We run paint booths in furniture plants, spray water-based paint only, and repair our own machines. We want a floor-standing six-axis painting robot arm to take the spray gun from our people.

1. Volume: 300 robots a year.
2. Payload: 6 kg at the gun mount, including gun, bracket and hose. A hard stop may load the mount with 180 N.
3. Reach: 1,820 mm from the upright turning axis to the centre of the wrist, and a swing of at least 150° to each side.
4. Speed: at least 130°/s on the three main axes and 200°/s on the three wrist axes.
5. It must come back to a taught point within 0.5 mm.
6. Gun mount: ISO 9409-1-40-4-M6.
7. The wrist must go 500 mm deep into cabinets through a round opening of 180 mm.
8. Sealing: IP65. The robot's own cables may not hang in the overspray.
9. It stands on a plinth 400 mm square; the cable connections may overhang at the rear. Our hoist takes 160 kg.
10. The control cabinet stands outside the booth, feeds the motors with 3 × 220 V, and isn't part of this request.
11. The arm must hold its pose when power fails, and still know its position after a night without power and after routine upkeep.
12. If the control fails at full speed, each main axis must be stopped at the end of its travel without a main part breaking.
13. The wrist takes most knocks. Our fitters must be able to change it without pulling out the rest of the cabling, and to set any axis back to zero with simple hand tools.

The maker is a machine-building shop. Its volume won't carry dedicated metal dies, and its fitters assemble each robot by hand.

## Design

**What 1,820 mm asks of the shoulder**

The worst pose is the arm stretched level. I set the shoulder (J2) 214 mm ahead of the upright axis (J1), the upper arm at 868 mm and the forearm at 735 mm with an 80 mm offset. The reach is 214 + 868 + √(735² + 80²) = 1,821 mm. The gun mount lies 97 mm further, 1.70 m from J2.

The payload alone asks 6 × 9.81 × 1.70 = 100 N m there. With the links I estimate 440 N m, against a rating of 490. Putting J2 straight over J1 would be simpler, but the links would have to make up the 214 mm. Even at the same mass that gives 440 × 1.92 / 1.70 = 497 N m, which is too much.

A balancing spring would relieve J2, but it adds a moving piece in the overspray, and J2 does without it if the estimate holds. The price is little reserve at full stretch.

**Where the elbow's drive sits**

A rod could drive the elbow from the shoulder. It would take about 8.7 kg of motor and reducer off the elbow, or 8.7 × 9.81 × 0.868 = 74 N m. It also puts a rod and its joints into the paint and limits how far the arm folds. I keep the drive in the elbow.

Each kilogram there costs 8.5 N m at J2, so the castings, the tube and the wrist's head beyond J2 are aluminium. Base and turret don't load J2, and are ductile iron.

**Cables through the middle, motors beside it**

Twelve motor and encoder cables and an earth lead must cross J1. Solid reducers with motors on the axis would force them outside. J1 to J4 therefore have hollow reducers with the motor alongside. The 33 mm way through J1 is 53 % full; the 25 mm way through J3 and the 17 mm way through J4 are 50 % full.

J1's twist is spread over 600 mm between clips: 170° / 0.6 m = 283° per metre, for cables rated at 360°. Acetal liners keep the cables off the steel sleeves of J1 to J3.

**What each axis needs and gets**

- **J1 and J2** each have a 1.5 kW motor, gears of 24 and 66 teeth and a 45:1 cycloidal reducer, 123.75:1 in all. The motor's 4.77 N m × 123.75 × 0.85 gives 502 N m; the reducer limits it to 490 rated, with 1,225 at peak. J1 turns an estimated 80 kg m² at full stretch, the motor's rotor left out, so its peak gives at most 15 rad/s².
- **J3** has 750 W and 113:1, with 200 N m rated and 500 at peak. It holds an estimated 111.
- **J4** has 200 W, a belt and a strain-wave reducer, for 44 N m. With the wrist bent square it needs the same 17.7 as J5.
- **J5** has 100 W and 100:1, for 24 N m. Six kilograms centred 300 mm from its axis need 17.7.
- **J6** has 100 W and 80:1, for 10 N m. Six kilograms 150 mm off the flange's axis need 8.8.

The hard stop's 180 N asks 306 N m at J2 on top of 340 for the links. At J5 it asks 180 × 0.097 = 17.5 N m, but 54 if it acts at a gun centred 300 mm out, above the peak of 37.

The spur stage sits ahead of the reducer, which divides its play by 45. Both teeth are cut 0.1 mm thin, so J1 shows 0.2 / 49.5 / 45 × 1,918 = 0.17 mm at the gun mount.

**A closed arm beside the forearm**

The forearm runs 124 mm to one side of the upper arm's middle, so it can fold past, but its weight twists the arm. An open ribbed casting is easier to core. At the 92 × 52 mm waist, though, a closed box with 6 and 7 mm walls is some ninety times stiffer in twist than the same walls left open at the back. I choose the box, in A356-T6, with two round hatches that help to carry the core and later give access to the clips. It widens to 172 mm at the shoulder and 124 mm at the elbow.

**A wrist that passes the opening**

The J5 and J6 motors could sit at the elbow and drive through nested shafts. That adds gear meshes and play, and ties the wrist to the elbow. I lay both motors across the fork instead; their 1.3 kg costs 1.3 × 9.81 × 1.49 = 19 N m at J2. Belts under flat covers drive J5, and J6 by way of a mitre pair.

A 75 × 5 mm tube of 6061 carries the fork. It sags about 0.08 mm under 6 kg.

**What meets the end stops**

J1 to J3 each meet a polyurethane pad at both ends, within 2° past the range.

J1's peak is 1,225 / 0.194 = 6.3 kN on a 22 mm post of soft steel, or 142 MPa at its root. In a runaway the post bends at about 18 kN by its nominal yield, and somewhat later with typical steel. It is then drawn out by its thread and renewed.

On J2 the peak torque plus some 400 N m of weight gives 1,625 / 0.122 = 13.3 kN at the rear pad. The front lever is only 75 mm, so that pad sees 21.6 kN. A bulkhead behind the rear block and a 15 mm side wall at the front lead these blows into the whole arm section. On J3, peak and weight give 611 / 0.1065 = 5.7 kN.

**Made without dies**

At 300 a year, sand casting suits the large bodies and the shaped covers. It asks for 1.2° of draft, blended roots and cored rooms with openings for their prints. Seats are milled afterwards.

Round pieces are turned, with the seats that must agree cut in one chucking where they can be. The forearm's flange and collar are welded to the tube first and then faced and piloted, so weld distortion is cut away. Gears are 16MnCr5, hobbed, case-hardened and ground. The wrist's head and the elbow's stop block are milled, flat plates are laser-cut, and gaskets are cut from sheet. Motors, reducers, bearings, belts, seals, plugs and buffers are bought.

The elbow cap, the wrist covers and the connector plate go down on 1.4 mm lands over 2 mm foam, which is squeezed by 30 % whatever the fitter's torque.

**Assembly and repair**

1. The turret gets its J1 and J2 reducers and goes onto the base; then come motors, upper arm, elbow, tube and wrist.
2. Dowels are pressed into bare links, so no press force crosses a reducer's bearings.
3. The harness is drawn in last, and the covers close.

The wrist motors' own leads end in four plugs under the elbow cap. J5 and J6 have different keys, and power and encoder plugs differ in size, so none can be swapped. The leads pass J4 with their contacts out of the housings, so a wrist change includes refitting contacts.

Gauge pins of 4, 6 and 8 mm set the six axes to zero. Two cells keep the encoders counting, each with its own diode, so one can be changed while the other holds. Cells, holders and diodes aren't drawn.

**Check against the brief**

- Volume: met in the choice of processes, none of which needs a die.
- Payload: not yet shown, 440 of 490 N m at J2 by estimate, and 452 with the gun centred 300 mm from J5. The links must be weighed, and lightened if they exceed it. With 180 N at the mount itself the drives stay within their peaks; with 180 N at such a gun's centre J5 doesn't. It needs a reducer with a 54 N m peak, unless the buyer can keep hard stops to 37 / 0.3 = 123 N there. The castings are to be tested.
- Reach and swing: met, 1,821 mm and ±170°.
- Speed: met on the main axes, 148°/s, or 145 at the motors' rated 3,000 rpm. The wrist is laid out for 222, 222 and 360°/s, which asks 3,700 to 4,800 rpm of motors rated at 3,000; to be tested. At 3,000 J6 makes 225, but J4 and J5 only 180 of the 200: their maker must allow 3,333 rpm, or their ratios drop by a tenth.
- Return within 0.5 mm: to be tested; J1's gears use 0.17. Its reducer's lost motion, 0.56 mm per arcminute, must be had from the maker.
- Gun mount: met, four M6 on 40 mm, a 25 mm recess and a 6 mm pin hole.
- Opening: met with the wrist straight, 149 mm across the covers and nothing wider for 640 mm behind the flange.
- IP65: to be tested. No cable of the robot's own hangs outside.
- Plinth: met, 358 mm square.
- Hoist: met by estimate, 36 + 58 + 18 + 16 + 7.5 + 2 + 2 ≈ 140 kg. It must hang from all three lifting eyes, forearm folded, never from the turret's two alone.
- Supply: met, all motors are 220 V.
- Holding and memory: every motor has a brake, whose hold is to be tested; J2's must be rated for 452 / 123.75 = 3.7 N m. Memory is met only once cells, holders and diodes are in the model; a night draws 12 h × 0.6 mA = 7 mAh of some 2,400 in an AA lithium cell.
- Runaway: to be tested. I expect no break, but J2's lugs and the arm's side wall may take a slight set and need inspection and a zero check. The front pad's force at full speed, and the stress behind it, must be worked out before release.
- Wrist change and zeroing: met, with the contacts as said; J5 and J6 lose their counts when unplugged and are zeroed again; J5's pin needs its cover and gasket off.

Some weak spots stay open. Fast, lasting strokes at full stretch are out; the buyer must say whether the work has any. The arm isn't purged, so it must never work in solvent vapour. The wrist has only the controller's limits; J4 needs a trailing stop to spare its leads. The harness clip in the base is reached only with the robot off its anchors, unless the plinth can be open below. Pilot and dowel may fight on a few J1 and J2 joints in a hundred until the dowels are relieved radially, and the shoulder and elbow caps may freeze with a small void unless the foundry feeds their thick spots.

design.py (build123d, millimetres) builds the pieces and their assembly, and ends with product, the parts list, where each made piece names the folder of its shop programs. Its other words: bodies: what moves as one, the first standing still; joins: how the copies of a body hold; joints: a tree, each at 0 in the pose drawn; couples: gears, screws, belts and cables; cables: drawn only; order: each copy with the way it comes from, and how far; show: about six seconds of the product at work; stands: false if it is held, hung or bolted down; mounted: what a wall, door or bench holds; yearly: how many are made in a year; spec: the ratings, loads, sizes and flows of such a product; drives: what moves each axis; tools: tool points with their payload. Part 1 of 5:

FILE: design.py
"""Six-axis spray-painting robot: 6 kg payload, 1820 mm reach, all drives and cables enclosed. It is sealed, not purged: for water-based paint, and not for a solvent (Ex) zone."""

import math
from functools import cache
from itertools import accumulate
from types import SimpleNamespace as Sizes
from typing import NamedTuple

from build123d import *


# ---------------------------------------------------------------- axes and pose
SHOULDER_X, SHOULDER_Z = -214, 326
ARM_LENGTH, ARM_LEAN = 868, 26.3
ELBOW_OFFSET, FOREARM_LENGTH, FOREARM_DIP = 80, 735, 22
OUTPUT_Y = 76  # the plane in which the J2 and J3 outputs meet the upper arm

# ---------------------------------------------------------------- shop sizes
DRAFT = 1.2
LEAD_IN = 0.5
FIT = 0.02  # comes off a pilot's diameter and off the seat of a pressed outer ring; the play of a ring that floats
GRIP = 0.01  # on the seat of a pressed inner ring
FLOAT = 0.5  # between a floating ring and the shoulder beside it
WIDE_FIT = 0.1  # added to seats that are too wide for the boring head
PLAY = 0.05  # between the turning parts of a bought unit
GASKET, SQUEEZED = 1, 0.8  # 50 Shore A
SOFT_GASKET, LAND = 2, 1.4  # closed-cell foam under covers with few screws: they go down hard on lands, which squeeze it by 30 % all round
SEAL_TIP, SEAL_CONE, SHORT_CONE = {35: 31.5, 42: 38.5, 55: 51.3}, 20, 25  # DIN 3760: a shaft that enters a seal against its lip has a cone down to this diameter; its angles
CORD, GLAND = 2, (1.6, 2.7)  # O-rings on sleeves and nose: cord, and the depth and width of its room
SHELL = 4.5  # wall of the cast covers
BLEND, SMALL_BLEND = 4, 2  # radii of cast edges and roots
PAST = 25  # by which a cored room runs out of its casting
CLEARANCE = {3: 3.4, 4: 4.5, 5: 5.5, 6: 6.6, 8: 9, 10: 11}
PITCH = {3: 0.5, 4: 0.7, 5: 0.8, 6: 1, 8: 1.25, 10: 1.5}
CAP_HEAD = {3: (5.5, 2.5), 4: (7, 3), 5: (8.5, 4), 6: (10, 5), 8: (13, 6), 10: (16, 8)}  # ISO 4762: head, key
BUTTON_HEAD = {3: (5.7, 1.65, 2), 4: (7.6, 2.2, 2.5), 6: (10.5, 3.3, 4)}  # ISO 7380: head, height, key
SUNK_HEAD = {3: (6.72, 1.86, 2)}  # ISO 10642: head, height, key
WASHER = {8: (8.4, 16, 1.6), 10: (10.5, 20, 2)}  # ISO 7089, 300 HV: bore, outside, thickness
ZERO_PIN, WRIST_ZERO_PIN = 6, 4  # gauge pins that set J1 and J3, and J4 to J6, to zero

# ---------------------------------------------------------------- servos with standard flanges and shafts ordered short, measured back from the flange face
SERVO_1500 = Sizes(side=100, corner=130, flange=12, spigot=(95, 3), pcd=115, screw=8, screws=4, shaft=(19, 24.5), stator=116, brake=156, length=182, encoder=64, plug=(26, 24), grams=5600)
SERVO_750 = Sizes(side=80, corner=104, flange=8, spigot=(70, 3), pcd=90, screw=6, screws=4, shaft=(19, 24.5), stator=88, brake=118, length=140, encoder=56, plug=(16, 18), grams=3000)
SERVO_200 = Sizes(side=60, corner=80, flange=8, spigot=(50, 3), pcd=70, screw=4, screws=4, shaft=(11, 29), stator=54, brake=82, length=101, encoder=46, plug=(11, 13), grams=1300)
SERVO_100 = Sizes(side=40, corner=54, flange=5, spigot=(30, 2), pcd=46, screw=4, screws=2, shaft=(8, 13), stator=54, brake=74, length=96, encoder=34, plug=(6.5, 9), grams=650)
KEY_WIDTH, KEY_SEAT, KEY_FROM, KEY_LENGTH = 6, 3.5, 7, 16  # DIN 6885 A 6 x 6
SHAFT_FLAT = 0.5

# ---------------------------------------------------------------- J1 to J3, measured along the axis from the motor's seat
MODULE, BACKLASH, PINION_TEETH = 1.5, 0.1, 24
SEAT_WALL, GEAR_FROM, GEAR_TO, REDUCER_FROM = 16, 18, 31, 36
LINK_FLOOR, LINK_PILOT, SPOT_FACE = 16, 3, 2
PINION_FROM, PINION_TO, PINION_RECESS, PINION_HOLE = 4, 32, 25, 44
END_WASHER = (6.4, 24, 2)
SEAL_WIDTH, SEAL_RELIEF, SLEEVE_FLANGE, GEAR_PILOT = 7, 3, 5, 3
LARGE = Sizes(servo=SERVO_1500, teeth=66, ratio=45, spigot=176, face=48, flange=(212, 12), body=172, output=150, end=98, case_bolts=(196, 12, 8), link_bolts=(122, 8, 10), dowel=8,
              input=68, gear_bolts=(56, 6, 5), sleeve=(42, 36), way=33, sleeve_bolts=(54, 3, 4), seal=55, o_ring=(178, 2), inlet=(62, 200), grams=(3950, 6500, 1070))
SMALL = Sizes(servo=SERVO_750, teeth=46, ratio=59, spigot=146, face=44, flange=(168, 8), body=136, output=108, end=88, case_bolts=(158, 12, 5), link_bolts=(84, 8, 8), dowel=6,
              input=57, gear_bolts=(48, 6, 4), sleeve=(35, 29), way=25, sleeve_bolts=(46, 3, 4), seal=47, o_ring=(147, 1.5), inlet=(50, 95), grams=(2470, 2630, 610))
J1_SEAT_Z = 171
J2_MOTOR_ANGLE, J3_MOTOR_ANGLE = -47, 150
DOWEL_LENGTH, DOWEL_SEAT, DOWEL_GRIP = 16, 9, 0.02  # it is pressed to the floor of its seat in the link, which is reamed under size, and pushes into the reducer's output
MOTOR_O_RING, MOTOR_RECESS_DEPTH = (48, 3), 1.4  # under the motor's spigot, round the pinion's way
SLEEVE_FROM, GREASE_WAY = 6.5, 6
GREASE_PLUG_LENGTH = 10  # over the gears, a plug's thread stops short of the wall's far side: the plug goes tight in its run-out
LINER_FROM, LINER_FLANGE, LINER_FLARE, LINER_SCREW = 1.5, 4, (5, 25), 3  # the flare: by how much and at what angle the mouth widens

# ---------------------------------------------------------------- stops: polyurethane pads of 95 Shore A, as length, width, thickness
DOG_BUFFER, FRONT_BUFFER, REAR_BUFFER, ELBOW_BUFFER = (44, 20, 10), (35, 30, 20), (28, 30, 30), (46, 30, 12)
BUFFER_FLOOR, BUFFER_WELL, BUFFER_INSET = 3, 8.5, 8  # under, round and beside the heads of a pad's two screws
J2_RANGE, FOLD_RANGE, OVERRUN = (-120, 58), (33, 208), 2  # degrees back from upright; between upper arm and forearm; from the end of a range to its pad

# ---------------------------------------------------------------- base
FOOT_HALF, FOOT_THICK = 172, 12
PAD_HALF, PAD_FROM, PAD_CLIP, PAD_THICK = 179, 102, 134, 16
ANCHOR_D, ANCHOR_AT, ANCHOR_SEAT = 14, (162, 120), (24, 1)
DRUM_R, DRUM_TOP, DRUM_WALL, DRUM_TAPER = 168, 153, 9, 4
GUSSET_FOOT, GUSSET_TOP, GUSSET_THICK = 197, 108, 9
DECK_THICK, FLOOR_OPENING, FLOOR_RECESS = 11, 284, (316, 7)
FLOOR_PLATE, FLOOR_BOLTS = 3, (302, 12, 4)
BOX_END, BOX_HALF, BOX_BOTTOM, BOX_WALL, BOX_PLATE, BOX_BLEND = 234, 67, 16, 7, 5, 6
BOX_WINDOW, BOX_SCREWS, BOX_LAND, EARTH_AT = (76, 23.5, 54.5), (60, 61.5), 7, (-50, 40)
SOCKET_Y, SOCKET_Z, SOCKET_FLANGE, SOCKET_BOLTS, SOCKET_CUT, SOCKET_HEIGHT, SOCKET_INSERT = 29, 89, (43, 113, 4), (32, 103), (35, 82), 22, 14  # heavy connector, size 16B
POST_X, POST_D, POST_H = 194, 22, 33
POST_SEAT, POST_GRIP, POST_BLOCK = 34, 0.05, (36, 40)
DRAIN_D, DRAIN_Z, DRAIN_ANGLES = 8, 70.5, (65, 115)
GREASE_Z, GREASE_STEP, GREASE_RIB, J1_ZERO = 57, 56, (16, 49), (159.5, 80)
BOARD, BOARD_BOLTS, BOARD_PLUG, BOARD_X, BOARD_Z = (92, 52, 1.6), (84, 44), (29, -18), 174, 85
CELL_X, CELL_Y, HOLDER_PEGS, PEG_HOLE = -30, (16, -2), [(2.75, 6), (49.25, -6)], 2.65  # two AA holders, placed by their plus pins

# ---------------------------------------------------------------- turret, hood and shoulder cap
DISC_R, DISC_FROM, DISC_TOP = 175, 155, 165
HOOD_FRONT, HOOD_REAR, HOOD_HALF = -90, 149, 72
HOOD_JOINT, HOOD_EAVES, HOOD_TOP, HOOD_TOP_REAR, HOOD_TOP_HALF = 262, 309, 374, 128, 48
HOOD_SCREW_X, HOOD_SCREW_Y = (0, 116), 65
HOOD_BOWS = (1.5, 8)  # by which its back bulges, at the rim and at the top
HOOD_GAP, FOAM = 4, 6  # thick enough to take up the scatter of the cast gable
GROOVE_R, GROOVE_FLOOR, GROOVE_BLEND = 8, 9, 1.5
TURRET_WALL, GABLE_THICK, GABLE_CORNER = 7, 8, 3.2
RIB_WIDTH, RIB_TOP, EYE_Y, EYE_BOSS = 20, 185, 150, 26
BARREL = [(0, 0, 107), (66, -76, 50), (69, 20, 48)]  # circles that the pear-shaped shoulder wraps
CAP_JOINT_Y, CAP_SIDE, CAP_HEIGHT, CAP_BEVEL = -85, 89, 132, 42
CAP_SCREWS = [(110, 0), (0, 100), (-100, 0), (0, -102)]
NECK = [(-168, 158), (-85, 158), (-85, 375), (-150, 375), (-240, 236), (-168, 194)]
NECK_ROOMS = [([(-157, 169), (-78, 169), (-78, 196), (-157, 196)], -62, 10), ([(-157, 186), (-78, 186), (-78, 250), (-112, 250), (-157, 215)], -10, 10)]  # outline, from y, to y
BARREL_STEP, J1_RING = 8, (109, 119, 143)
ZERO_R, ZERO_HOLE, ZERO_EYE, ZERO_EYE_THICK = 123, 8, 26, 14
FRONT_STOP, REAR_STOP, STOP_LUG = (86, 125.5), (122, 78), 33  # middle of a J2 pad, along the arm and in y; width of its lug
REAR_LUG = [(-104.5, 337.4), (-134, 300), (-134, 240), (-93, 240), (-93, 274), (-67, 288), (-67, 347)]  # behind its pad, as x and z, before the reducer's way is taken out of it
FRONT_LUG, FRONT_LUG_FOOT = [(7, 52), (-7, 56), (-17, 34)], [(-38, 22), (-38, 6), (4, -28), (19, -24)]  # behind its pad and on the barrel, along the arm's flank and away from it
DOG, DOG_WEB = (216, 16, 166, 189), (38, 222)  # reach, width, bottom, top; width and top of the web over the post's path
WINDOW_D, WINDOW_ASIDE = 38, 4  # the window lies a little toward the J2 motor's two cables

# ---------------------------------------------------------------- upper arm: x along it, z away from the reducers
ARM_HUBS, ARM_WAIST, ARM_WAIST_AT, ARM_SWEEP = (86, 62), 46, 535, 3400
ARM_FACE, ARM_BACK, ARM_EDGE, ARM_BACK_EDGE, ARM_HUB_BLEND = 22, 74, 10, 4, 6
ARM_WALL, ARM_SKIN, ARM_RIB = 7, 6, (18, 36)  # side walls; face and back; the rib that takes the stop's screws
HUB_ROOMS, HUB_RIM, HUB_WINDOW, HUB_SCREWS = (73, 52), 70, (44, 63), ((159, 8, 4), (114, 6, 4))
HATCH_X, HATCH_D, HATCH_PAD, HATCH_SCREWS, ARM_COVER = (290, 580), 56, (76, 76), (66, 4, 4), 3
FEED_RIB = (20, 5)  # inside the back, from hatch to hatch: width and height
ARM_EARTH, HUB_ZERO_Z = (298, -19, 38), 8
ZERO_BLOCK, ZERO_BLOCK_ROOT, ZERO_BLOCK_Z, ZERO_BLOCK_BLEND = 29, 37, -24, 7
BLOCK_WEB, BLOCK_FOOT, BLOCK_WINDOW = 14, (46, 64, 36), (30, 64)  # behind the block: a web across the arm, its foot (length, width, top) and the harness's window in it (width, top)
FLANK_WALL = (15, 90)  # the side wall that meets the front stop's pad: thickness and length
ELBOW_STOP_R, ELBOW_STOP_SPAN, ELBOW_STOP_Z, ELBOW_STOP_SCREW = (90, 123), 32, (-29, 20), 14

# ---------------------------------------------------------------- elbow: x back along the forearm, from the J3 axis
ELBOW_FRONT, ELBOW_REAR, ELBOW_HALF, ELBOW_WALL = -153, 17, 62, 6
ELBOW_EAVES, ELBOW_TOP, ELBOW_TOP_HALF, ELBOW_CHIN = 174, 196, 33, 2
ELBOW_BARREL, ELBOW_RELIEF, ELBOW_LEDGE = 86, 93, 24
ELBOW_RIB_X, ELBOW_RIB, ELBOW_RIB_TOP = (-107, -47), (19, 96), 201
HOSE_PAD_AT, HOSE_PAD, HOSE_BOLTS = (-92, 111), (45, 19, 4), 26
NOSE_R, NOSE_END, NOSE_BORE = 68, -189, 100
DOME = [(33, -1), (28, 0), (25, 7), (19, 11), (10, 12), (9, 21)]  # radius and height of the boss ahead of the J4 motor
DOME_BLENDS, NOSE_BLEND = (6, 8, 10, 2, 3), (12, 19)  # radii of that boss's edges; radius of the cove over the nose, and the height of its axis over J4
LOBE = [(0, 0, 83), (80, -63, -16), (105, 0, 34), (80, 63, -16)]  # circles that the elbow cap wraps
LOBE_PAD, LOBE_SIDE, LOBE_HEIGHT, LOBE_BEVEL, LOBE_DRAFT = 2, 92, 120, 28, 2
LOBE_SCREW_R, LOBE_SCREW_ANGLES, LOBE_SCREW_SEAT, LOBE_POCKET = 75, (95, 180, 265), 20, 17
LOBE_LAND = 10
FLUTE_ANGLES, FLUTE = (44, 68, 124, 152), (9, 20, 3)  # floor, mouth, depth
LID_FROM, LID_HEIGHT, LID_BEVEL, LID_SEAT, LID_SCREWS = 88, 12, 7, 4, (55, (98, 165))
ELBOW_LUG, ELBOW_LUG_R, ELBOW_LUG_Y = [(123, 45), (106, 77), (60, 72)], 96, 93  # behind its pad, along and across the stop's end; its inner radius and its top
LUG_KNEE, LUG_KNEE_LENGTH = [(0, 70), (60, 70), (60, 114), (14, 114), (0, 95)], 50  # inside, from the rear lug to the gear case and under the J4 motor's way, as y and z
LID_GAP, LID_ROOM_R, LUG_WALL, LIFT_AT, LIFT_BOSS = 2, 5, 11, (107, 42), (22, 1.5)

# ---------------------------------------------------------------- J4, measured forward from the elbow's nose
RING_D, RING_LENGTH, RING_SPIGOT, RING_BOLTS, RING_SEAM = 130, 33, 6, (116, 8, 6), (125, 2)
HUB_D, HUB_FROM, HUB_TO, HUB_POCKET, HUB_PILOT = 128, 41, 52, (55, 26), (68, 4)
ROLL = Sizes(ratio=80, flange=(90, 8), body=72, rear=-28, front=12, output=56, end=14, case_bolts=(81, 8, 4), link_bolts=(44, 8, 4), input=(30, 21), input_from=-67,
             sleeve=(20, 17), sleeve_bolts=(27, 3, 3), grams=(560, 600, 250))
ROLL_BEARING, ROLL_BEARING_AT, ROLL_SEAL = (65, 85, 10), 15, (70, 90, 7)  # 6813
ROLL_BELT, ROLL_TEETH, ROLL_CENTRES, ROLL_BELT_X = 9, (36, 45), 71.1, -137  # belt 264-3M
ROLL_PLATE, ROLL_PLATE_X, ROLL_PLATE_BOLTS = (90, 60, 4), -118, (37, 11)
BELT_PITCH, BELT_CORD, BELT_BACK, BELT_GROOVE, PULLEY_FLANGE = 3, 0.38, 1.2, (2, 1.2), (2.4, 0.8)  # HTD 3M
SLOT_TRAVEL = 4

# ---------------------------------------------------------------- tube and wrist: x back along the forearm, from the J5 axis
TUBE_D, TUBE_WALL, TUBE_SOCKET, TUBE_FLANGE, TUBE_BOLTS, TUBE_DOWEL = 75, 5, 6, 13, (110, 8, 6), 5
COLLAR_R, COLLAR_FLATS, COLLAR_LENGTH, COLLAR_BORE, COLLAR_BOLT_R, COLLAR_BOLT_ANGLES = 55, 48, 17, 60, 48.5, (20, 48)
COLLAR_DOWEL_R = 46
FORK_R, FORK_HALF, FORK_HIGH, FORK_END, FORK_GAP = 49.5, 52, 42, 172, 32
FORK_THROAT, FORK_CORNER, FORK_SLOPE, FORK_SWELL = 63, 7.5, ((56, 28), (98, 42)), 122
MOTOR_ROOM, MOTOR_RECESS, MOTOR_SEAT, BELT_CHANNEL = (68, 160, 27), 36.5, 46, 17
TILT_MOTOR_X, SPIN_MOTOR_X = 132, 90  # belts 336-3M and 252-3M
WRIST_TEETH, WRIST_BELT, WRIST_BELT_Y = 24, 6, 54.3
WRIST_PLATE, WRIST_PLATE_BOLTS = (39, 72, 4), (10, 31.5)
COVER_THICK, CROWN_TOP, CROWN_ROOM, CROWN_R, CROWN_HALF, CROWN_SLOPE, CROWN_END, CROWN_RAMP = 3.5, 11.2, 7.6, 37, 27, 5, 146, 20
COVER_SCREWS, COVER_LAND = [(-44, 0), (54, 35), (54, -35), (166, 33), (166, -33)], 5.5
HEAD_R, HEAD_HALF, HEAD_HIGH, HEAD_FRONT, HEAD_HOLE = 47, 31, 38, 61, (55, 4, 3.5)
HEAD_BORE, HEAD_WALL, TILT_ZERO, TILT_SEAL, TILT_SEAL_END = 38, 8, (44.7, 160), (55, 63, 5), 39
GEAR_PORT = (10, -11, 0.5)  # in the head's underside, over the mitre gears' teeth: thread, y, and how far its plug is sunk
TILT = Sizes(ratio=100, body=63, flange=(79, 5), seat=42, rear=48, output=44, end=29, case_bolts=(71, 8, 4), link_bolts=(30, 6, 4), grams=(240, 190, 27))
SPIN = Sizes(ratio=80, body=50, rear=25, shoulder=31, seat=55, pilot=37, output=30, end=56, case_bolts=(43, 6, 3), link_bolts=(16, 6, 4), grams=(230, 140, 33))
BEARING_6805, BEARING_698 = (25, 37, 7), (8, 19, 6)
TRUNNION_FLANGE, TRUNNION_BOLTS, TRUNNION_FROM, TRUNNION_TO, TRUNNION_BEARING = (TILT_SEAL[0], 7.5), (45, 4, 3), 23.5, 48.5, 40
TRUNNION_SINK = (6.5, 2.5)
WRIST_SHAFT, SHAFT_COLLAR, SHAFT_FROM, SHAFT_TO = 8, 11, 9, 58.5
MITRE = Sizes(module=1.25, teeth=20, face=5, hub=18, back=23, shim=0.5, screw=18.5)  # back is the mounting distance
WRIST_NOSE_D, WRIST_NOSE_END, WRIST_NOSE_FLANGE, WRIST_NOSE_BOLTS = 48, 87, (62, 5), (56, 4, 3)
FLANGE_SEAL, FLANGE_BEARING_AT = (28, 38, 7), 72
FLANGE_D, FLANGE_FACE, FLANGE_THICK, FLANGE_BOLTS, FLANGE_RECESS, FLANGE_PIN = 50, 97, 9.5, (40, 4, 6), (25, 10), 6  # ISO 9409-1-40-4-M6

# ---------------------------------------------------------------- harness
POWER_D, ENCODER_D, LEAD_D = (10, 10, 8, 6.5, 6.5, 6.5), 5.5, 3  # they fill 53 % of the way through J1, 29 % at J2, and 50 % at J3 and J4
CLIP_BAND, CLIP_WIDTH, CLIP_TAB = 1.5, 12, 7
BASE_RUN_Z, BASE_CLIP = 24, (-100, 29)  # place, bore
BASE_LOOP, BASE_BEND, SLEEVE_BEND = (108, 84, 72), 40, 31  # under the deck: x where the loop begins, its half width, x where it ends; the radius of its bends, and of those into the sleeves
TURRET_CLIP_Z, RISER, RISER_BEND = 274, (197, 243), 40
ARM_RUN_Z, ARM_CLIP_BORE = 50, 22
SHOULDER_RUN_Y, SHOULDER_CLIP = -48, (44, 22)
ELBOW_RUN_Y, ELBOW_RUN_ANGLE, ELBOW_BEND, ELBOW_CLIP = -40, -85, 27.5, (33.5, 22)
LOOP_TURN, LOOP_BENDS = 170, [(28.5, 26), (20, 18), (20.5, 19.5)]  # from that clip round to the wrist's plugs: the angle, and the radii of the cables of J4 to J6
CAP_CORNERS = [(26, -66), (20, -58)]  # from that clip round to the J3 motor's plugs: x and z of its two cables' corners under the elbow cap
PLUG_AT, PLUG_HEADING, PLUG_SEAT_Y = (42, 14), 108, -16  # the bracket of those plugs, under the elbow cap
POWER_PLUG, ENCODER_PLUG = (20, 15, 42), (15, 11, 34)  # width, height and length of a mated pair
PLUG_ROW = [(POWER_PLUG, 14), (POWER_PLUG, 33), (ENCODER_PLUG, 50), (ENCODER_PLUG, 65)]  # J5 and J6 of each kind, and their height over the seat
BRACKET = Sizes(sheet=1.5, width=30, height=75, foot=(46, 18), screws=(17, 11), corner=3, play=0.3)
WRIST_CLIP_AT, WRIST_CLIP_HEADING, WRIST_CLIP_BORE, WRIST_CLIP_RUN = (-12, 80), 170, 15, 28  # the clip between those plugs and J4, and the straight behind it
ROLL_PASSES, ROLL_CORNERS = [(-26, 19), (-21, 9)], [[(8, -19, 68)], [(19, -17, 70)]]  # the J4 motor's cables: beside the bracket, and their corners behind it
SOCKET_DROP, SOCKET_SPREAD, HAIRPIN_Z = 24, 1.25, 132  # how far under its socket's middle a bundle leaves, and how much wider it lies there; the top of the short leads' loops in the box
GROMMET_X, GROMMET_THICK, GROMMET_OVER, GROMMET_SLIT = 160.5, 6, 1, 0.8
WRIST_LANES, WRIST_BEND = [((0.5, 23.3), (-15.5, 19.5)), ((-8, 23.5), (15.5, 19.5))], 17  # y and z in the grommet of the power and encoder cables of J5 and J6; the latter's last bend
PAST_PLUG = (-12, 75, -9)  # from its own plug, where the J2 encoder's cable passes the motor's
HOOD_BEND, WINDOW_BEND = (-52, -14, 305), 84  # where the harness turns toward the shoulder, and how far from the J2 axis it turns again


# ================================================================ features
UP, DOWN = (Align.CENTER, Align.CENTER, Align.MIN), (Align.CENTER, Align.CENTER, Align.MAX)
SLOPE = math.tan(math.radians(DRAFT))
X, Y, Z = Vector(1, 0, 0), Vector(0, 1, 0), Vector(0, 0, 1)


def polar(r, angle):
    return r * math.cos(math.radians(angle)), r * math.sin(math.radians(angle))


def circle_of(bolts, start=None):
    """Spots on a bolt circle (diameter, count, screw), half a step off the x axis unless a start is given."""
    step = 360 / bolts[1]
    return [polar(bolts[0] / 2, (step / 2 if start is None else start) + k * step) for k in range(bolts[1])]


def four(x, y):
    return [(x, y), (-x, y), (-x, -y), (x, -y)]


def ahead(plane, z):
    """The plane at z along a plane's normal."""
    return plane.offset(z)


def behind(plane, z):
    """The same plane, looking back."""
    return Plane(plane.origin + plane.z_dir * z, plane.x_dir, -plane.z_dir)


def moved(plane, x, y=0, turn=0):
    """The plane shifted within itself, then turned about its normal."""
    return Plane(plane.from_local_coords((x, y, 0)), plane.x_dir.rotate(Axis((0, 0, 0), plane.z_dir), turn), plane.z_dir)


class Holes(NamedTuple):
    """A hole pattern. The face looks out of the metal; kind is drill, tap, ream or bore; sink is a counterbore (d, depth) or a countersink (d,)."""
    face: Plane
    spots: list
    d: float
    depth: float
    kind: str = "drill"
    sink: tuple = ()

    def places(self, lift=0):
        return [self.face.location * Pos(x, y, lift) for x, y in self.spots]


def tapped(face, bolts, depth, start=None):
    return Holes(face, circle_of(bolts, start), bolts[2], depth, "tap")


def cleared(face, bolts, depth, start=None, sink=()):
    return Holes(face, circle_of(bolts, start), CLEARANCE[bolts[2]], depth, sink=sink)


def bored(face, d, depth, at=(0, 0)):
    return Holes(face, [at], d, depth, "bore")


def drill(holes):
    """Cuts the named hole patterns into the part being built; bores get their lead-in."""
    for h in holes.values():
        with Locations(*h.places()):
            Cylinder(h.d / 2, h.depth, align=DOWN, mode=Mode.SUBTRACT)
            if h.kind == "bore":
                Cone(h.d / 2 - LEAD_IN, h.d / 2 + LEAD_IN, 2 * LEAD_IN, align=DOWN, mode=Mode.SUBTRACT)
            if len(h.sink) == 2:
                Cylinder(h.sink[0] / 2, h.sink[1], align=DOWN, mode=Mode.SUBTRACT)
            if len(h.sink) == 1:
                Cone(0, h.sink[0] / 2, h.sink[0] / 2, align=DOWN, mode=Mode.SUBTRACT)


def wrap(circles, grow=0):
    """The face inside a band laid anticlockwise round circles (x, y, r); a negative r hollows the band."""
    rings = [(Vector(x, y), r + grow) for x, y, r in circles]
    normals = [math.atan2((b - a).Y, (b - a).X) - math.acos((r - s) / (b - a).length) for (a, r), (b, s) in zip(rings, rings[1:] + rings[:1])]
    spot = lambda k, angle: rings[k][0] + Vector(math.cos(angle), math.sin(angle)) * rings[k][1]
    edges = []
    for k, (_, r) in enumerate(rings):
        first, last = normals[k - 1], normals[k]
        sweep = (last - first) % math.tau - (math.tau if r < 0 else 0)
        edges += [Edge.make_three_point_arc(spot(k, first), spot(k, first + sweep / 2), spot(k, last)), Edge.make_line(spot(k, last), spot((k + 1) % len(rings), last))]
    return Face(Wire(edges))


def corners(points, radius, grow=0):
    """The circles that round an anticlockwise polygon, whose sides are first moved out by grow."""
    circles = []
    for before, here, after in zip(points[-1:] + points, points, points[1:] + points[:1]):
        a, b = (Vector(*here) - Vector(*before)).normalized(), (Vector(*after) - Vector(*here)).normalized()
        r = math.copysign(radius, a.cross(b).Z)
        centre = Vector(*here) + (a + b).cross(Z) * ((grow - r) / (1 + a.dot(b)))
        circles.append((centre.X, centre.Y, r))
    return circles


def rounded(points, radius, grow=0):
    return wrap(corners(points, radius, grow))


def oblong(x0, x1, y0, y1):
    return [(x0, y0), (x1, y0), (x1, y1), (x0, y1)]


def disc(r, x=0, y=0):
    return Face(Wire.make_circle(r, Plane((x, y, 0))))


def stack(plane, *levels, mode=Mode.ADD):
    """A body with straight flanks through (height, outline) levels over a plane."""
    loft([face.moved(plane.offset(z).location) for z, face in levels], ruled=True, mode=mode)


def drafted(plane, circles, z0, z1, mode=Mode.ADD):
    """A body on a wrapped outline at z0 that narrows by the draft toward z1."""
    stack(plane, (z0, wrap(circles)), (z1, wrap(circles, -abs(z1 - z0) * SLOPE)), mode=mode)


def boss(plane, spots, d, z0, z1, mode=Mode.ADD):
    """Round bosses, d across at their end z1, with draft toward their root z0."""
    for x, y in spots:
        stack(plane, (z0, disc(d / 2 + abs(z1 - z0) * SLOPE, x, y)), (z1, disc(d / 2, x, y)), mode=mode)


def rod(plane, d, z0, z1, mode=Mode.ADD):
    with Locations(plane.offset(min(z0, z1)).location):
        Cylinder(d / 2, abs(z1 - z0), align=UP, mode=mode)


class Turned(NamedTuple):
    """A stepped round piece that starts at a height; outside and inside list (diameter, up to height), cones (height of a face, diameter on it, angle to the axis: negative in the bore)."""
    start: float
    outside: list
    inside: list = ()
    cones: list = ()

    def points(self, lead=LEAD_IN):
        """The half section (r, z), anticlockwise, with a lead-in or its cone on each projecting edge."""
        def flank(steps):
            heights = [self.start] + [z for _, z in steps]
            return [Vector(d / 2, z) for (d, _), *ends in zip(steps, heights, heights[1:]) for z in ends]
        path = flank(self.outside) + flank(self.inside or [(0, self.outside[-1][1])])[::-1]
        cones, section = {(z, angle > 0): (d / 2, angle) for z, d, angle in self.cones}, []
        for k, (before, here, after) in enumerate(zip(path[-1:] + path, path, path[1:] + path[:1])):
            a, b = here - before, after - here
            cuts = [min(lead, a.length * 0.4, b.length * 0.4)] * 2
            if cone := cones.get((here.Y, k < 2 * len(self.outside))):
                cuts = [abs((here.X - cone[0]) / (math.tan(math.radians(cone[1])) if side.Y else 1)) for side in (a, b)]
            section += [here - a.normalized() * cuts[0], here + b.normalized() * cuts[1]] if cuts[0] and here.X and a.cross(b).Z > 0 else [here]
        return [(p.X, p.Y) for p in section]


def spin(points, plane=Plane.XY, mode=Mode.ADD):
    """Revolves a half section (r, z) about a plane's normal."""
    revolve(Face(Wire.make_polygon([plane.from_local_coords((r, 0, z)) for r, z in points])), Axis(plane.origin, plane.z_dir), mode=mode)


def spur(teeth):
    """An involute wheel of 20 degrees, with a tooth on the x axis."""
    pitch, involute = MODULE * teeth / 2, lambda a: math.tan(a) - a
    base, root, tip = pitch * math.cos(math.radians(20)), pitch - 1.25 * MODULE, pitch + MODULE
    half = lambda r: math.degrees((math.pi * MODULE / 2 - BACKLASH) / (2 * pitch) + involute(math.radians(20)) - involute(math.acos(min(base / r, 1))))
    edges, foot = [], max(base, root)
    for k in range(teeth):
        spot = lambda r, side, k=k: polar(r, 360 * k / teeth + side * half(r))
        edges += [Edge.make_three_point_arc(*(spot(r, side) for r in (foot, pitch, tip))) for side in (-1, 1)]
        edges += [Edge.make_line(spot(root, side), spot(foot, side)) for side in (-1, 1) if foot > root]
        edges += [Edge.make_line(spot(tip, -1), spot(tip, 1)), Edge.make_line(spot(root, 1), spot(root, -1, k + 1))]
    face = Face(Wire(edges))
    return face if face.normal_at().Z > 0 else -face


# ================================================================ frames
def centres(size):
    return MODULE * (PINION_TEETH + size.teeth) / 2


def level_plane(y, angle=0, x=0, z=0):
    """A plane that looks along +y, its x axis raised by an angle."""
    run, rise = polar(1, angle)
    return Plane((x, y, z), (run, 0, rise), Y)


J1 = Plane((0, 0, J1_SEAT_Z), X, -Z)
J2 = level_plane(OUTPUT_Y - LARGE.end, 0, SHOULDER_X, SHOULDER_Z)
J2_MOTOR = moved(J2, 0, turn=-J2_MOTOR_ANGLE)
J3 = level_plane(OUTPUT_Y - SMALL.end, J3_MOTOR_ANGLE)  # in the elbow's frame
J4 = Plane((NOSE_END, 0, ELBOW_OFFSET), Z, -X)  # in the elbow's frame
ROLL_MOTOR = Plane((ROLL_PLATE_X + ROLL_PLATE[2], 0, ELBOW_OFFSET + ROLL_CENTRES), Z, -X)  # in the elbow's frame
FAR, NEAR, J6 = Plane((0, 0, 0), X, Y), Plane((0, 0, 0), X, -Y), Plane((0, 0, 0), Z, -X)  # in the wrist's frame
SHOULDER = Plane((SHOULDER_X, 0, SHOULDER_Z), X, -Y)
ARM = level_plane(OUTPUT_Y, 90 - ARM_LEAN, SHOULDER_X, SHOULDER_Z)
ELBOW = Pos(ARM.from_local_coords((ARM_LENGTH, 0, -OUTPUT_Y))) * Rot(0, -FOREARM_DIP, 0)
WRIST = ELBOW * Pos(-FOREARM_LENGTH, 0, ELBOW_OFFSET)
TUBE_LENGTH = FOREARM_LENGTH + NOSE_END - HUB_TO - FORK_END


def housing_holes(axis, motor, size):
    """What a casting needs to carry a cycloidal reducer, with its motor on the other side of the wall."""
    servo, beside = size.servo, (centres(size), 0)
    seat, floor = behind(motor, 0), servo.spigot[1] + 1
    return {
        "gear case": bored(ahead(axis, size.face), size.spigot + WIDE_FIT, size.face - SEAT_WALL),
        "case screws": tapped(ahead(axis, size.face), size.case_bolts, 2 * size.case_bolts[2] + 5),
        "seal seat": bored(ahead(axis, SEAT_WALL), size.seal, SEAL_WIDTH),
        "cone's room": bored(ahead(axis, SEAT_WALL - SEAL_WIDTH), size.sleeve[0], SEAL_RELIEF),
        "cable way": bored(seat, size.sleeve[1] + 1, SEAT_WALL - SEAL_WIDTH - SEAL_RELIEF),
        "motor pilot": bored(seat, servo.spigot[0], floor, beside),
        "motor O-ring": bored(behind(motor, floor), MOTOR_O_RING[0] + 2 * MOTOR_O_RING[1], MOTOR_RECESS_DEPTH, beside),
        "pinion way": bored(behind(motor, floor + MOTOR_RECESS_DEPTH), PINION_HOLE, SEAT_WALL - floor - MOTOR_RECESS_DEPTH, beside),
        "motor screws": tapped(moved(seat, *beside), (servo.pcd, 4, servo.screw), max(SEAT_WALL, 2 * servo.screw)),
        "grease way": Holes(seat, [polar(*size.inlet)], GREASE_WAY, SEAT_WALL),
        "grease inlet": Holes(seat, [polar(*size.inlet)], 8, GREASE_PLUG_LENGTH, "tap"),
    }


def link_holes(face, size):
    """What a link needs to sit on a cycloidal reducer's output; the face's normal points into the link. Screws in the jack holes push it off its pilot."""
    return {
        "output pilot": bored(behind(face, -LINK_PILOT), size.output + WIDE_FIT, LINK_PILOT),
        "sleeve seat": bored(ahead(face, LINK_FLOOR + SPOT_FACE), size.sleeve_bolts[0] + 12, SPOT_FACE),
        "sleeve way": bored(ahead(face, LINK_FLOOR), size.sleeve[0], LINK_FLOOR),
        "output screws": cleared(ahead(face, LINK_FLOOR + SPOT_FACE), size.link_bolts, LINK_FLOOR + SPOT_FACE, sink=(WASHER[size.link_bolts[2]][1] + 1, SPOT_FACE)),
        "jack screws": tapped(ahead(face, LINK_FLOOR + SPOT_FACE), (size.link_bolts[0], 4, 8), LINK_FLOOR + SPOT_FACE),
        "dowel": Holes(behind(face, 0), [(size.link_bolts[0] / 2, 0)], size.dowel - DOWEL_GRIP, DOWEL_SEAT, "ream"),
        "sleeve screws": tapped(ahead(face, LINK_FLOOR), size.sleeve_bolts, 9),
        "grease outlet": Holes(ahead(face, LINK_FLOOR + SPOT_FACE), [(0, -size.link_bolts[0] / 2)], 8, LINK_FLOOR + SPOT_FACE, "tap"),
    }


def buffer_spots(size):
    return [(side * (size[0] / 2 - BUFFER_INSET), 0) for side in (-1, 1)]


def buffer_holes(seats, sizes):
    return {f"buffer {k + 1}": Holes(seat, buffer_spots(size), 4, 8, "tap") for k, (seat, size) in enumerate(zip(seats, sizes))}


def named(prefix, holes):
    return {f"{prefix} {name}": h for name, h in holes.items()}


def clip_seat(run, bore):
    """The boss face for a cable clip; the run's x axis is the cable and its normal leaves the boss."""
    return moved(ahead(run, -bore / 2 - CLIP_BAND), 0, bore / 2 + CLIP_BAND + CLIP_TAB)


def clip_hole(seats):
    return Holes(seats[0], [tuple(seats[0].to_local_coords(s.origin))[:2] for s in seats], 4, 9, "tap")


def plate(face, thick, holes=None):
    """A flat piece on z = 0."""
    with BuildPart() as flat:
        extrude(face, thick, dir=Z)
        drill(holes or {})
    return flat.part


def through(spots, screw, thick, sink=()):
    return Holes(Plane.XY.offset(thick), spots, CLEARANCE[screw], thick, sink=sink)


def lands(plane, spots, d):
    """The lands round a cover's screws, which stop it over its soft gasket."""
    for spot in spots:
        rod(moved(plane, *spot), d, 0, LAND)


def rim_gasket(cover, thick=GASKET):
    """A gasket with the outline of a cover's faced rim."""
    return plate(min(cover.faces().filter_by(Plane.XY), key=lambda face: abs(face.center().Z)), thick)


def creases(part, *heights):
    """The level edges of a part at the given heights."""
    return [e for e in part.edges() if any(abs(e.bounding_box().min.Z - z) + abs(e.bounding_box().max.Z - z) < 0.01 for z in heights)]


def radial(plane, r, angle, z):
    """A face that looks away from a plane's normal."""
    turned_to = moved(plane, 0, turn=angle)
    return Plane(turned_to.from_local_coords((r, 0, z)), plane.z_dir, turned_to.x_dir)


def zero_notch(face, r, depth):
    """A round-bottomed notch in a rim, on its +y side; the gauge pin lies in it and in the one across the joint."""
    extrude(face * wrap([(0, r, WRIST_ZERO_PIN / 2), (0, r + WRIST_ZERO_PIN, WRIST_ZERO_PIN / 2)]), -depth, mode=Mode.SUBTRACT)


def screw_grooves(plane, spots, outward, top, grow=0, floor=GROOVE_FLOOR, blend=0):
    """Takes away the open grooves that let a key down the side of a cover to its screws."""
    for spot, angle in zip(spots, outward):
        slot = [(0, 0, GROOVE_R + grow), (30, 0, GROOVE_R + grow)]
        stack(moved(plane, *spot, angle), (floor, wrap(slot)), (top, wrap(slot, (top - floor) * SLOPE)), mode=Mode.SUBTRACT)
        if blend:
            fillet([e for e in edges(Select.NEW) if e.center().Z > floor + 1], blend)


# ================================================================ base
DECK = ahead(J1, LARGE.end)
DECK_UNDER = DECK.origin.Z - LINK_FLOOR - SPOT_FACE
BOX_MIDDLE = (BOX_BOTTOM + DRUM_TOP) / 2
BOX_FACE = Plane((BOX_END, 0, BOX_MIDDLE), Y, X)
BOX_RIM = corners(oblong(-BOX_HALF, BOX_HALF, BOX_BOTTOM - BOX_MIDDLE, DRUM_TOP - BOX_MIDDLE), 4)
BOX_ROOM = corners(oblong(-BOX_HALF, BOX_HALF, BOX_BOTTOM - BOX_MIDDLE, DRUM_TOP - BOX_MIDDLE), 4, -BOX_WALL)
BOARD_SEAT = Plane((BOARD_X, 0, BOARD_Z), Y, X)
BOARD_SPOTS = four(BOARD_BOLTS[0] / 2, BOARD_BOLTS[1] / 2)
EARTH_SEAT = Plane((BOARD_X, *EARTH_AT), Y, X)
FLOOR_SEAT = Plane((0, 0, FLOOR_RECESS[1]), X, -Z)
BASE_RUN = Plane((BASE_CLIP[0], 0, BASE_RUN_Z), Y, -Z)
GREASE_OUTLET = radial(Plane.XY, DRUM_R - 1, 90, GREASE_Z)
BASE_HOLES = {
    **link_holes(DECK, LARGE),
    # The grease that has passed through the J1 reducer leaves along a rib under the deck, by a plug in the drum's side.
    "grease outlet": Holes(GREASE_OUTLET, [(0, 0)], 8, 14, "tap"),
    "grease way": Holes(GREASE_OUTLET, [(0, 0)], GREASE_WAY + 0.5, GREASE_STEP),
    "grease way end": Holes(ahead(GREASE_OUTLET, -GREASE_STEP), [(0, 0)], GREASE_WAY, DRUM_R - 1 - GREASE_STEP - LARGE.link_bolts[0] / 2),
    "grease port": Holes(behind(DECK, 0), [(0, LARGE.link_bolts[0] / 2)], GREASE_WAY + 2, DECK.origin.Z - GREASE_Z + GREASE_WAY / 2 + 0.5),
    **{f"drain {k + 1}": Holes(radial(Plane.XY, DRUM_R - 1, angle, DRAIN_Z), [(0, 0)], DRAIN_D, 20) for k, angle in enumerate(DRAIN_ANGLES)},
    "zero hole": Holes(Plane.XY.offset(DRUM_TOP), [polar(*J1_ZERO)], ZERO_PIN, 10, "ream"),
    "anchors": Holes(Plane.XY.offset(PAD_THICK), four(*ANCHOR_AT) + four(*ANCHOR_AT[::-1]), ANCHOR_D, PAD_THICK, sink=ANCHOR_SEAT),
    "floor recess": bored(behind(Plane.XY, 0), *FLOOR_RECESS),
    "floor screws": tapped(FLOOR_SEAT, FLOOR_BOLTS, PAD_THICK - FLOOR_RECESS[1]),
    "plate screws": Holes(ahead(BOX_FACE, LAND), four(*BOX_SCREWS), 4, 10, "tap"),
    "board screws": Holes(BOARD_SEAT, BOARD_SPOTS, 3, 8, "tap"),
    "earth screw": Holes(EARTH_SEAT, [(0, 0)], 5, 9, "tap"),
    "post seat": bored(Plane.XY.offset(DRUM_TOP), POST_D, POST_SEAT, (POST_X, 0)),
    "clip screw": clip_hole([clip_seat(BASE_RUN, BASE_CLIP[1])]),
}


def base_corner():
    """An anchor pad and its gusset, blended into the drum."""
    pad = corners([(PAD_HALF - 32, PAD_FROM - 22), (PAD_HALF, PAD_FROM), (PAD_HALF, PAD_CLIP), (PAD_CLIP, PAD_HALF), (PAD_FROM, PAD_HALF), (PAD_FROM - 22, PAD_HALF - 32), (PAD_FROM - 22, PAD_FROM)], 10)
    gusset = lambda reach, half: rounded(oblong(DRUM_R - 15, reach, -half, half), 2.4)
    with BuildPart() as corner:
        spin([(0, -1), (2 * DRUM_R, -1), (2 * DRUM_R, PAD_THICK), (DRUM_R - 0.8, PAD_THICK), (DRUM_R - DRUM_TAPER - 0.8, DRUM_TOP - 1), (0, DRUM_TOP - 1)])
        fillet(corner.edges().filter_by(GeomType.CIRCLE).group_by(Axis.Z)[1].sort_by(SortBy.RADIUS)[0], BLEND + 1)
        stack(moved(Plane.XY, 0, turn=45), (FOOT_THICK, gusset(GUSSET_FOOT, GUSSET_THICK / 2)), (GUSSET_TOP, gusset(DRUM_R - 5, GUSSET_THICK / 2 - 1.7)))
        fillet(corner.edges(Select.NEW), BLEND - 1)
        stack(Plane.XY, (0, wrap(pad)), (PAD_THICK - 1.5, wrap(pad, -0.3)), (PAD_THICK, wrap(pad, -1.8)), (DRUM_TOP, wrap(pad, -6)), mode=Mode.INTERSECT)
    return corner.part


def base_box():
    """The connector box, blended into the drum."""
    lean = DRUM_TAPER / (DRUM_TOP - PAD_THICK)
    with BuildPart() as box:
        spin([(0, 0), (DRUM_R - 0.8 + PAD_THICK * lean, 0), (DRUM_R - DRUM_TAPER - 0.8 - PAST * lean, DRUM_TOP + PAST), (0, DRUM_TOP + PAST)], moved(Plane.XY, 0, turn=180))
        extrude(BOX_FACE * wrap(BOX_RIM), DRUM_R - 22 - BOX_END)
        fillet(box.edges(Select.NEW), BOX_BLEND)
        extrude(rounded(oblong(DRUM_R / 2, BOX_END + PAST, -PAD_FROM, PAD_FROM), BLEND), DRUM_TOP, dir=Z, mode=Mode.INTERSECT)
    return box.part


@cache
def base_skin():
    with BuildPart() as skin:
        foot = [(FOOT_HALF, PAD_CLIP), (PAD_CLIP, FOOT_HALF)]
        drafted(Plane.XY, corners([(Vector(*p).rotate(Axis.Z, a).X, Vector(*p).rotate(Axis.Z, a).Y) for a in range(0, 360, 90) for p in foot], 5), 0, FOOT_THICK)
        fillet(creases(skin.part, FOOT_THICK), SMALL_BLEND)
        spin([(0, 1), (DRUM_R + 3.4, 1), (DRUM_R + 3, FOOT_THICK + 0.5), (DRUM_R + 1, FOOT_THICK + 2.5), (DRUM_R, PAD_THICK + 3), (DRUM_R - DRUM_TAPER, DRUM_TOP), (0, DRUM_TOP)])
        add([base_corner().rotate(Axis.Z, a) for a in range(0, 360, 90)])
        add(base_box())
    return skin.part

@cache
def base_rooms():
    inside = DRUM_R - DRUM_WALL - DRUM_TAPER
    deck_top, pad_r = DECK_UNDER + DECK_THICK, LARGE.output / 2 + 8
    with BuildPart() as well:
        spin([(0, DECK.origin.Z + LINK_PILOT), (pad_r, DECK.origin.Z + LINK_PILOT), (pad_r + 10, deck_top), (inside - 6, deck_top), (inside - 2, deck_top + 4),
              (inside, DRUM_TOP + PAST), (0, DRUM_TOP + PAST)])
    with BuildPart() as cellar:
        spin([(0, -PAST), (FLOOR_OPENING / 2, -PAST), (FLOOR_OPENING / 2, PAD_THICK), (inside + 3, PAD_THICK), (inside + 2, DECK_UNDER - 4), (inside - 2, DECK_UNDER), (0, DECK_UNDER)])
        seat = clip_seat(BASE_RUN, BASE_CLIP[1])
        boss(seat, [(0, 0)], 14, seat.origin.Z - DECK_UNDER - 1, 0, Mode.SUBTRACT)
        drafted(Plane.XY, corners(oblong(-GREASE_RIB[0] / 2, GREASE_RIB[0] / 2, LARGE.link_bolts[0] / 2 - 12, DRUM_R), 4), DECK_UNDER + 1, GREASE_RIB[1], Mode.SUBTRACT)
    with BuildPart() as box:
        extrude(BOX_FACE.offset(PAST) * wrap(BOX_ROOM), DRUM_R - 20 - BOX_END - PAST)
        rod(Plane.XY, 2 * (DRUM_R - 2), 0, DRUM_TOP, Mode.SUBTRACT)
        boss(BOX_FACE, four(*BOX_SCREWS), 13, DRUM_R - 20 - BOX_END, 0, Mode.SUBTRACT)
        boss(BOARD_SEAT, BOARD_SPOTS, 9, -22, 0, Mode.SUBTRACT)
        boss(EARTH_SEAT, [(0, 0)], 12, -22, 0, Mode.SUBTRACT)
        drafted(Plane.XY, [(DRUM_R - 20, 0, POST_BLOCK[0] / 2), (POST_X, 0, POST_BLOCK[0] / 2 + 1)], DRUM_TOP, DRUM_TOP - POST_BLOCK[1], Mode.SUBTRACT)
        window = rounded(oblong(-BOX_WINDOW[0] / 2 + 6, BOX_WINDOW[0] / 2, BOX_WINDOW[1], BOX_WINDOW[2]), 8)
        extrude(Plane((inside - 14, 0, 0), Y, X) * window, 30)
    return well.part, cellar.part, box.part


@cache
def make_base():
    with BuildPart() as base:
        add(base_skin())
        for room in base_rooms():
            add(room, mode=Mode.SUBTRACT)
        lands(BOX_FACE, four(*BOX_SCREWS), BOX_LAND)
        drill(BASE_HOLES)
    return base.part


FLOOR_SPOTS, FLOOR_RIM = circle_of(FLOOR_BOLTS), FLOOR_RECESS[0] / 2 - 1


@cache
def make_floor_plate():
    return plate(disc(FLOOR_RIM), FLOOR_PLATE, {"screws": through(FLOOR_SPOTS, 4, FLOOR_PLATE)})


@cache
def make_floor_gasket():
    return plate(disc(FLOOR_RIM) - disc(FLOOR_OPENING / 2 + 1), GASKET, {"screws": through(FLOOR_SPOTS, 4, GASKET)})


SOCKET_SPOTS = [(side * SOCKET_Y, SOCKET_Z - BOX_MIDDLE) for side in (-1, 1)]
PLATE_HOLES = {
    "screws": through(four(*BOX_SCREWS), 4, BOX_PLATE),
    "socket screws": Holes(Plane.XY.offset(BOX_PLATE), [(x + a, y + b) for x, y in SOCKET_SPOTS for a, b in four(SOCKET_BOLTS[0] / 2, SOCKET_BOLTS[1] / 2)], 4, BOX_PLATE, "tap"),
}


@cache
def make_connector_plate():
    with BuildPart() as lid:
        with BuildSketch():
            add(wrap(BOX_RIM))
            with Locations(*SOCKET_SPOTS):
                RectangleRounded(*SOCKET_CUT, 2, mode=Mode.SUBTRACT)
        extrude(amount=BOX_PLATE)
        drill(PLATE_HOLES)
    return lid.part


@cache
def make_box_gasket():
    with BuildSketch() as opening:
        add(wrap(BOX_ROOM))
        with Locations(*four(*BOX_SCREWS)):
            Circle(6.5, mode=Mode.SUBTRACT)
    return plate(wrap(BOX_RIM) - opening.face(), SOFT_GASKET, {"lands": Holes(level(SOFT_GASKET), four(*BOX_SCREWS), BOX_LAND, SOFT_GASKET)})


@cache
def make_battery_board():
    top, pegs = Plane.XY.offset(BOARD[2]), [(CELL_X + a, y + b) for y in CELL_Y for a, b in HOLDER_PEGS]
    return plate(Face(Wire.make_rect(*BOARD[:2])), BOARD[2], {"screws": Holes(top, BOARD_SPOTS, 3.2, BOARD[2]), "holder pegs": Holes(top, pegs, PEG_HOLE, BOARD[2])})


# The post is of soft steel: a blow at full speed bends it, at about 22 kN, before dog, seat or arm give way. It is then drawn out by its thread and renewed.
POST = Turned(-POST_SEAT, [(POST_D + POST_GRIP, POST_H)])
POST_HOLES = {"puller": Holes(Plane.XY.offset(POST_H), [(0, 0)], 8, 10, "tap")}


def turned(shape, holes=None, notch=None):
    with BuildPart() as piece:
        spin(shape.points())
        drill(holes or {})
        if notch:
            zero_notch(*notch)
    return piece.part


@cache
def make_stop_post():
    return turned(POST, POST_HOLES)


# ================================================================ turret
GABLE_X = HOOD_FRONT - HOOD_GAP
HOOD_SPOTS = [(x, side * HOOD_SCREW_Y) for x in HOOD_SCREW_X for side in (-1, 1)]
HOOD_SEAT = corners(oblong(GABLE_X, DISC_R, HOOD_JOINT, 2 * HOOD_TOP), GABLE_CORNER)
CAP_FACE = ahead(SHOULDER, -CAP_JOINT_Y)
CAP_FLARE = CAP_SIDE * SLOPE  # by which the cap's rim is wider than its shoulder
SHOULDER_RUN = moved(behind(moved(J2_MOTOR, 0, turn=-90), SHOULDER_RUN_Y - J2.origin.Y), SHOULDER_CLIP[0])
WINDOW_TURN = SHOULDER_RUN.from_local_coords((WINDOW_BEND - SHOULDER_CLIP[0], 0, 0))
# The arm as it meets its pads: forward with its flank, to the rear with its block. Each frame lies on the face that strikes, and its y points at the pad.
STOP_POSES = [level_plane(0, 90 - limit - side * OVERRUN, SHOULDER_X, SHOULDER_Z) for side, limit in zip((-1, 1), J2_RANGE)]
FLANK_SLANT = math.degrees(math.asin((ARM_WAIST_AT - FRONT_STOP[0]) / ARM_SWEEP))
FLANK = behind(moved(STOP_POSES[0], FRONT_STOP[0], polar(ARM_SWEEP, FLANK_SLANT)[0] - ARM_SWEEP - ARM_WAIST, FLANK_SLANT), 0)
STOPS = [(FLANK, FRONT_STOP[1], FRONT_BUFFER), (moved(STOP_POSES[1], REAR_STOP[0], (ZERO_BLOCK + ZERO_BLOCK_ROOT) / 4), REAR_STOP[1], REAR_BUFFER)]
STOP_SEATS = [Plane(face.from_local_coords((0, pad[2])) + Y * y, Y + face.y_dir * SLOPE, Y * SLOPE - face.y_dir) for face, y, pad in STOPS]
DOG_SEATS = [Plane((DOG_BUFFER[0] / 2 - DOG[0] + 1, side * DOG[1] / 2, (DOG[2] + DOG[3]) / 2 - 1), X, Y * side) for side in (-1, 1)]
TURRET_RUN = Plane((*HOOD_BEND[:2], TURRET_CLIP_Z), Z, -Y)
BARREL_END = J2.origin.Y + LARGE.face
TURRET_HOLES = {
    **named("J1", housing_holes(J1, J1, LARGE)),
    **named("J2", housing_holes(J2, J2_MOTOR, LARGE)),
    "hood screws": Holes(Plane.XY.offset(HOOD_JOINT), HOOD_SPOTS, 5, 12, "tap"),
    "cap screws": Holes(CAP_FACE, CAP_SCREWS, 5, 12, "tap"),
    "lifting eyes": Holes(Plane.XY.offset(RIB_TOP), [(0, EYE_Y), (0, -EYE_Y)], 10, 20, "tap"),
    "zero hole": Holes(behind(SHOULDER, 2 - BARREL_END), [(0, -ZERO_R)], ZERO_HOLE, ZERO_EYE_THICK, "ream"),
    "clip screw": clip_hole([clip_seat(SHOULDER_RUN, SHOULDER_CLIP[1])]),
    "hood clip screw": clip_hole([clip_seat(TURRET_RUN, BASE_CLIP[1])]),
    "J1 zero hole": Holes(behind(Plane.XY, DISC_FROM), [polar(J1_ZERO[0], -J1_ZERO[1])], ZERO_PIN, DISC_TOP - DISC_FROM, "ream"),
    **buffer_holes(STOP_SEATS, [FRONT_BUFFER, REAR_BUFFER]),
    "dog buffers": Holes(DOG_SEATS[0], buffer_spots(DOG_BUFFER), 4, DOG[1], "tap"),
}


def gable(grow=0, foot=DISC_FROM):
    """The hood's section across x."""
    half = [(HOOD_HALF, foot), (HOOD_HALF, HOOD_EAVES - 3), (HOOD_TOP_HALF, HOOD_TOP)]
    return rounded(half + [(-y, z) for y, z in half[::-1]], 4, grow)


def motor_pad(plane, size, mode):
    half = size.servo.side / 2 + 1
    extrude(moved(plane, centres(size)) * rounded(oblong(-half, half, -half, half), 14), 4, mode=mode)


def stop_lugs():
    """The lugs that carry the J2 pads: one under the barrel, which reaches across the arm, and one on the gable's edge, which reaches past the hood."""
    side = Plane((0, 0, 0), X, -Y)
    faces = [[(end * STOP_LUG / 2, pad[2] - y * SLOPE) for end in (-1, 1)] for _, y, pad in STOPS]
    reaches, reducer_way = [y + pad[0] / 2 for _, y, pad in STOPS], 2 * (BARREL[0][2] + 1.5)
    with BuildPart() as front:
        drafted(FLANK, corners(faces[0] + FRONT_LUG, 4), 0, -reaches[0])
        drafted(FLANK, corners(faces[0][1:] + FRONT_LUG + FRONT_LUG_FOOT, 4, 0.5), 0, 4 - OUTPUT_Y - ARM_FACE)
        drafted(FLANK, corners([(STOP_LUG / 2 - 4, 6), FRONT_LUG[-1], *FRONT_LUG_FOOT], 3, -0.5), 0, BARREL_END)
        boss(ahead(J2, LARGE.face), [(0, 0)], reducer_way, reaches[0], -2, Mode.SUBTRACT)
    with BuildPart() as rear:
        corner = side.to_local_coords(STOPS[1][0].from_local_coords(faces[1][1]))
        drafted(side, corners([(corner.X, corner.Y), *REAR_LUG], 3), 0, -reaches[1])
        extrude(Plane((GABLE_X, 0, 0), Y, X) * gable(2, HOOD_JOINT - PAST), 2 * PAST, mode=Mode.SUBTRACT)
        boss(ahead(J2, LARGE.face), [(0, 0)], reducer_way, reaches[1], -2, Mode.SUBTRACT)
    return front.part, rear.part


@cache
def turret_clip_lug():
    seat = clip_seat(TURRET_RUN, BASE_CLIP[1])
    with BuildPart() as lug:
        stack(seat, (-16, wrap([(0, 0, 7.3), (0, seat.origin.X - GABLE_X - 1, 7.3)])), (0, wrap([(0, 0, 7), (0, seat.origin.X - GABLE_X - 1, 7)])))
    return lug.part


@cache
def turret_skin():
    side, flare = Plane((0, 0, 0), X, -Y), CAP_FLARE - CAP_JOINT_Y * SLOPE
    with BuildPart() as neck:
        drafted(side, corners(NECK, 6), 0, HOOD_HALF + 1)
        drafted(side, corners(NECK, 6), 0, 6 - BARREL_END)
        drafted(side, corners(oblong(GABLE_X - GABLE_THICK - 1.5, NECK[1][0], NECK[1][1], NECK[2][1]), 3), 0, -HOOD_HALF - 1)
        extrude(Plane((0, 0, 0), Y, X) * gable(), 2 * SHOULDER_X, mode=Mode.INTERSECT)
    roots = lambda part: [e for e in creases(part, DISC_TOP) if e.length < math.pi * DISC_R]
    with BuildPart() as rib:
        rod(Plane.XY, 2 * DISC_R - 8, DISC_FROM + 1, DISC_TOP)
        drafted(Plane.XY, corners(oblong(-RIB_WIDTH / 2, RIB_WIDTH / 2, -EYE_Y, EYE_Y), 3), DISC_TOP - 1, RIB_TOP - 2)
        fillet(creases(rib.part, RIB_TOP - 2), 2)
        boss(Plane.XY, [(0, EYE_Y), (0, -EYE_Y)], EYE_BOSS, DISC_TOP - 1, RIB_TOP)
        fillet(roots(rib.part), BLEND - 1)
    with BuildPart() as eye:
        extrude(SHOULDER.offset(2 - BARREL_END) * wrap([(0, BARREL[0][2] - 9, ZERO_EYE / 2), (0, ZERO_R, ZERO_EYE / 2)]), ZERO_EYE_THICK)
        fillet(eye.faces().sort_by(Axis.Y)[0].edges(), BLEND - 1)
    with BuildPart() as skin:
        rod(moved(Plane.XY, 0, turn=200), 2 * DISC_R, DISC_FROM, DISC_TOP)
        fillet(skin.edges().filter_by(GeomType.CIRCLE), 3)
        face = J1_SEAT_Z - LARGE.face
        spin([(0, face), (J1_RING[0], face), (J1_RING[0], J1_RING[2] - 10), (J1_RING[1], J1_RING[2]), (J1_RING[1] + 2, DISC_FROM + 1), (0, DISC_FROM + 1)])
        box = [(-DISC_R, -HOOD_HALF), (HOOD_REAR, -HOOD_HALF), (HOOD_REAR + HOOD_HALF * SLOPE, 0), (HOOD_REAR, HOOD_HALF), (-DISC_R, HOOD_HALF)]
        extrude(Plane.XY.offset(DISC_TOP - 1) * (rounded(box, 4) & rounded(oblong(GABLE_X - 5, 2 * DISC_R, -DISC_R, DISC_R), 4)).face(), HOOD_JOINT - DISC_TOP + 1, dir=Z)
        fillet(roots(skin.part), BLEND)
        add([neck.part, rib.part])
        stack(SHOULDER, (-BARREL_STEP, wrap(BARREL, flare - 0.2)), (0, wrap(BARREL, flare)), (-CAP_JOINT_Y, wrap(BARREL, CAP_FLARE)))
        spin([(0, 0), (BARREL[0][2] + flare - 0.5, 0), (BARREL[0][2] + flare - 1, 4 - BARREL_END), (BARREL[0][2], 2 - BARREL_END), (BARREL[0][2] - 0.5, -BARREL_END), (0, -BARREL_END)], SHOULDER)
        add(eye.part)
        extrude(Plane.XY.offset(DOG[2]) * rounded(oblong(-DOG[0], NECK[0][0] + 5, -DOG[1] / 2, DOG[1] / 2), 3), DOG[3] - DOG[2] + 1)
        web = corners(oblong(-DOG[0] - 3, NECK[0][0] + 5, DOG[3], DOG_WEB[1]), 2)
        stack(side, *[(y, wrap(web, -abs(y) * SLOPE)) for y in (-DOG_WEB[0] / 2, 0, DOG_WEB[0] / 2)])
        extrude(side * wrap(HOOD_SEAT), 2 * HOOD_HALF, both=True, mode=Mode.SUBTRACT)
        add([*stop_lugs(), turret_clip_lug()])
    return skin.part
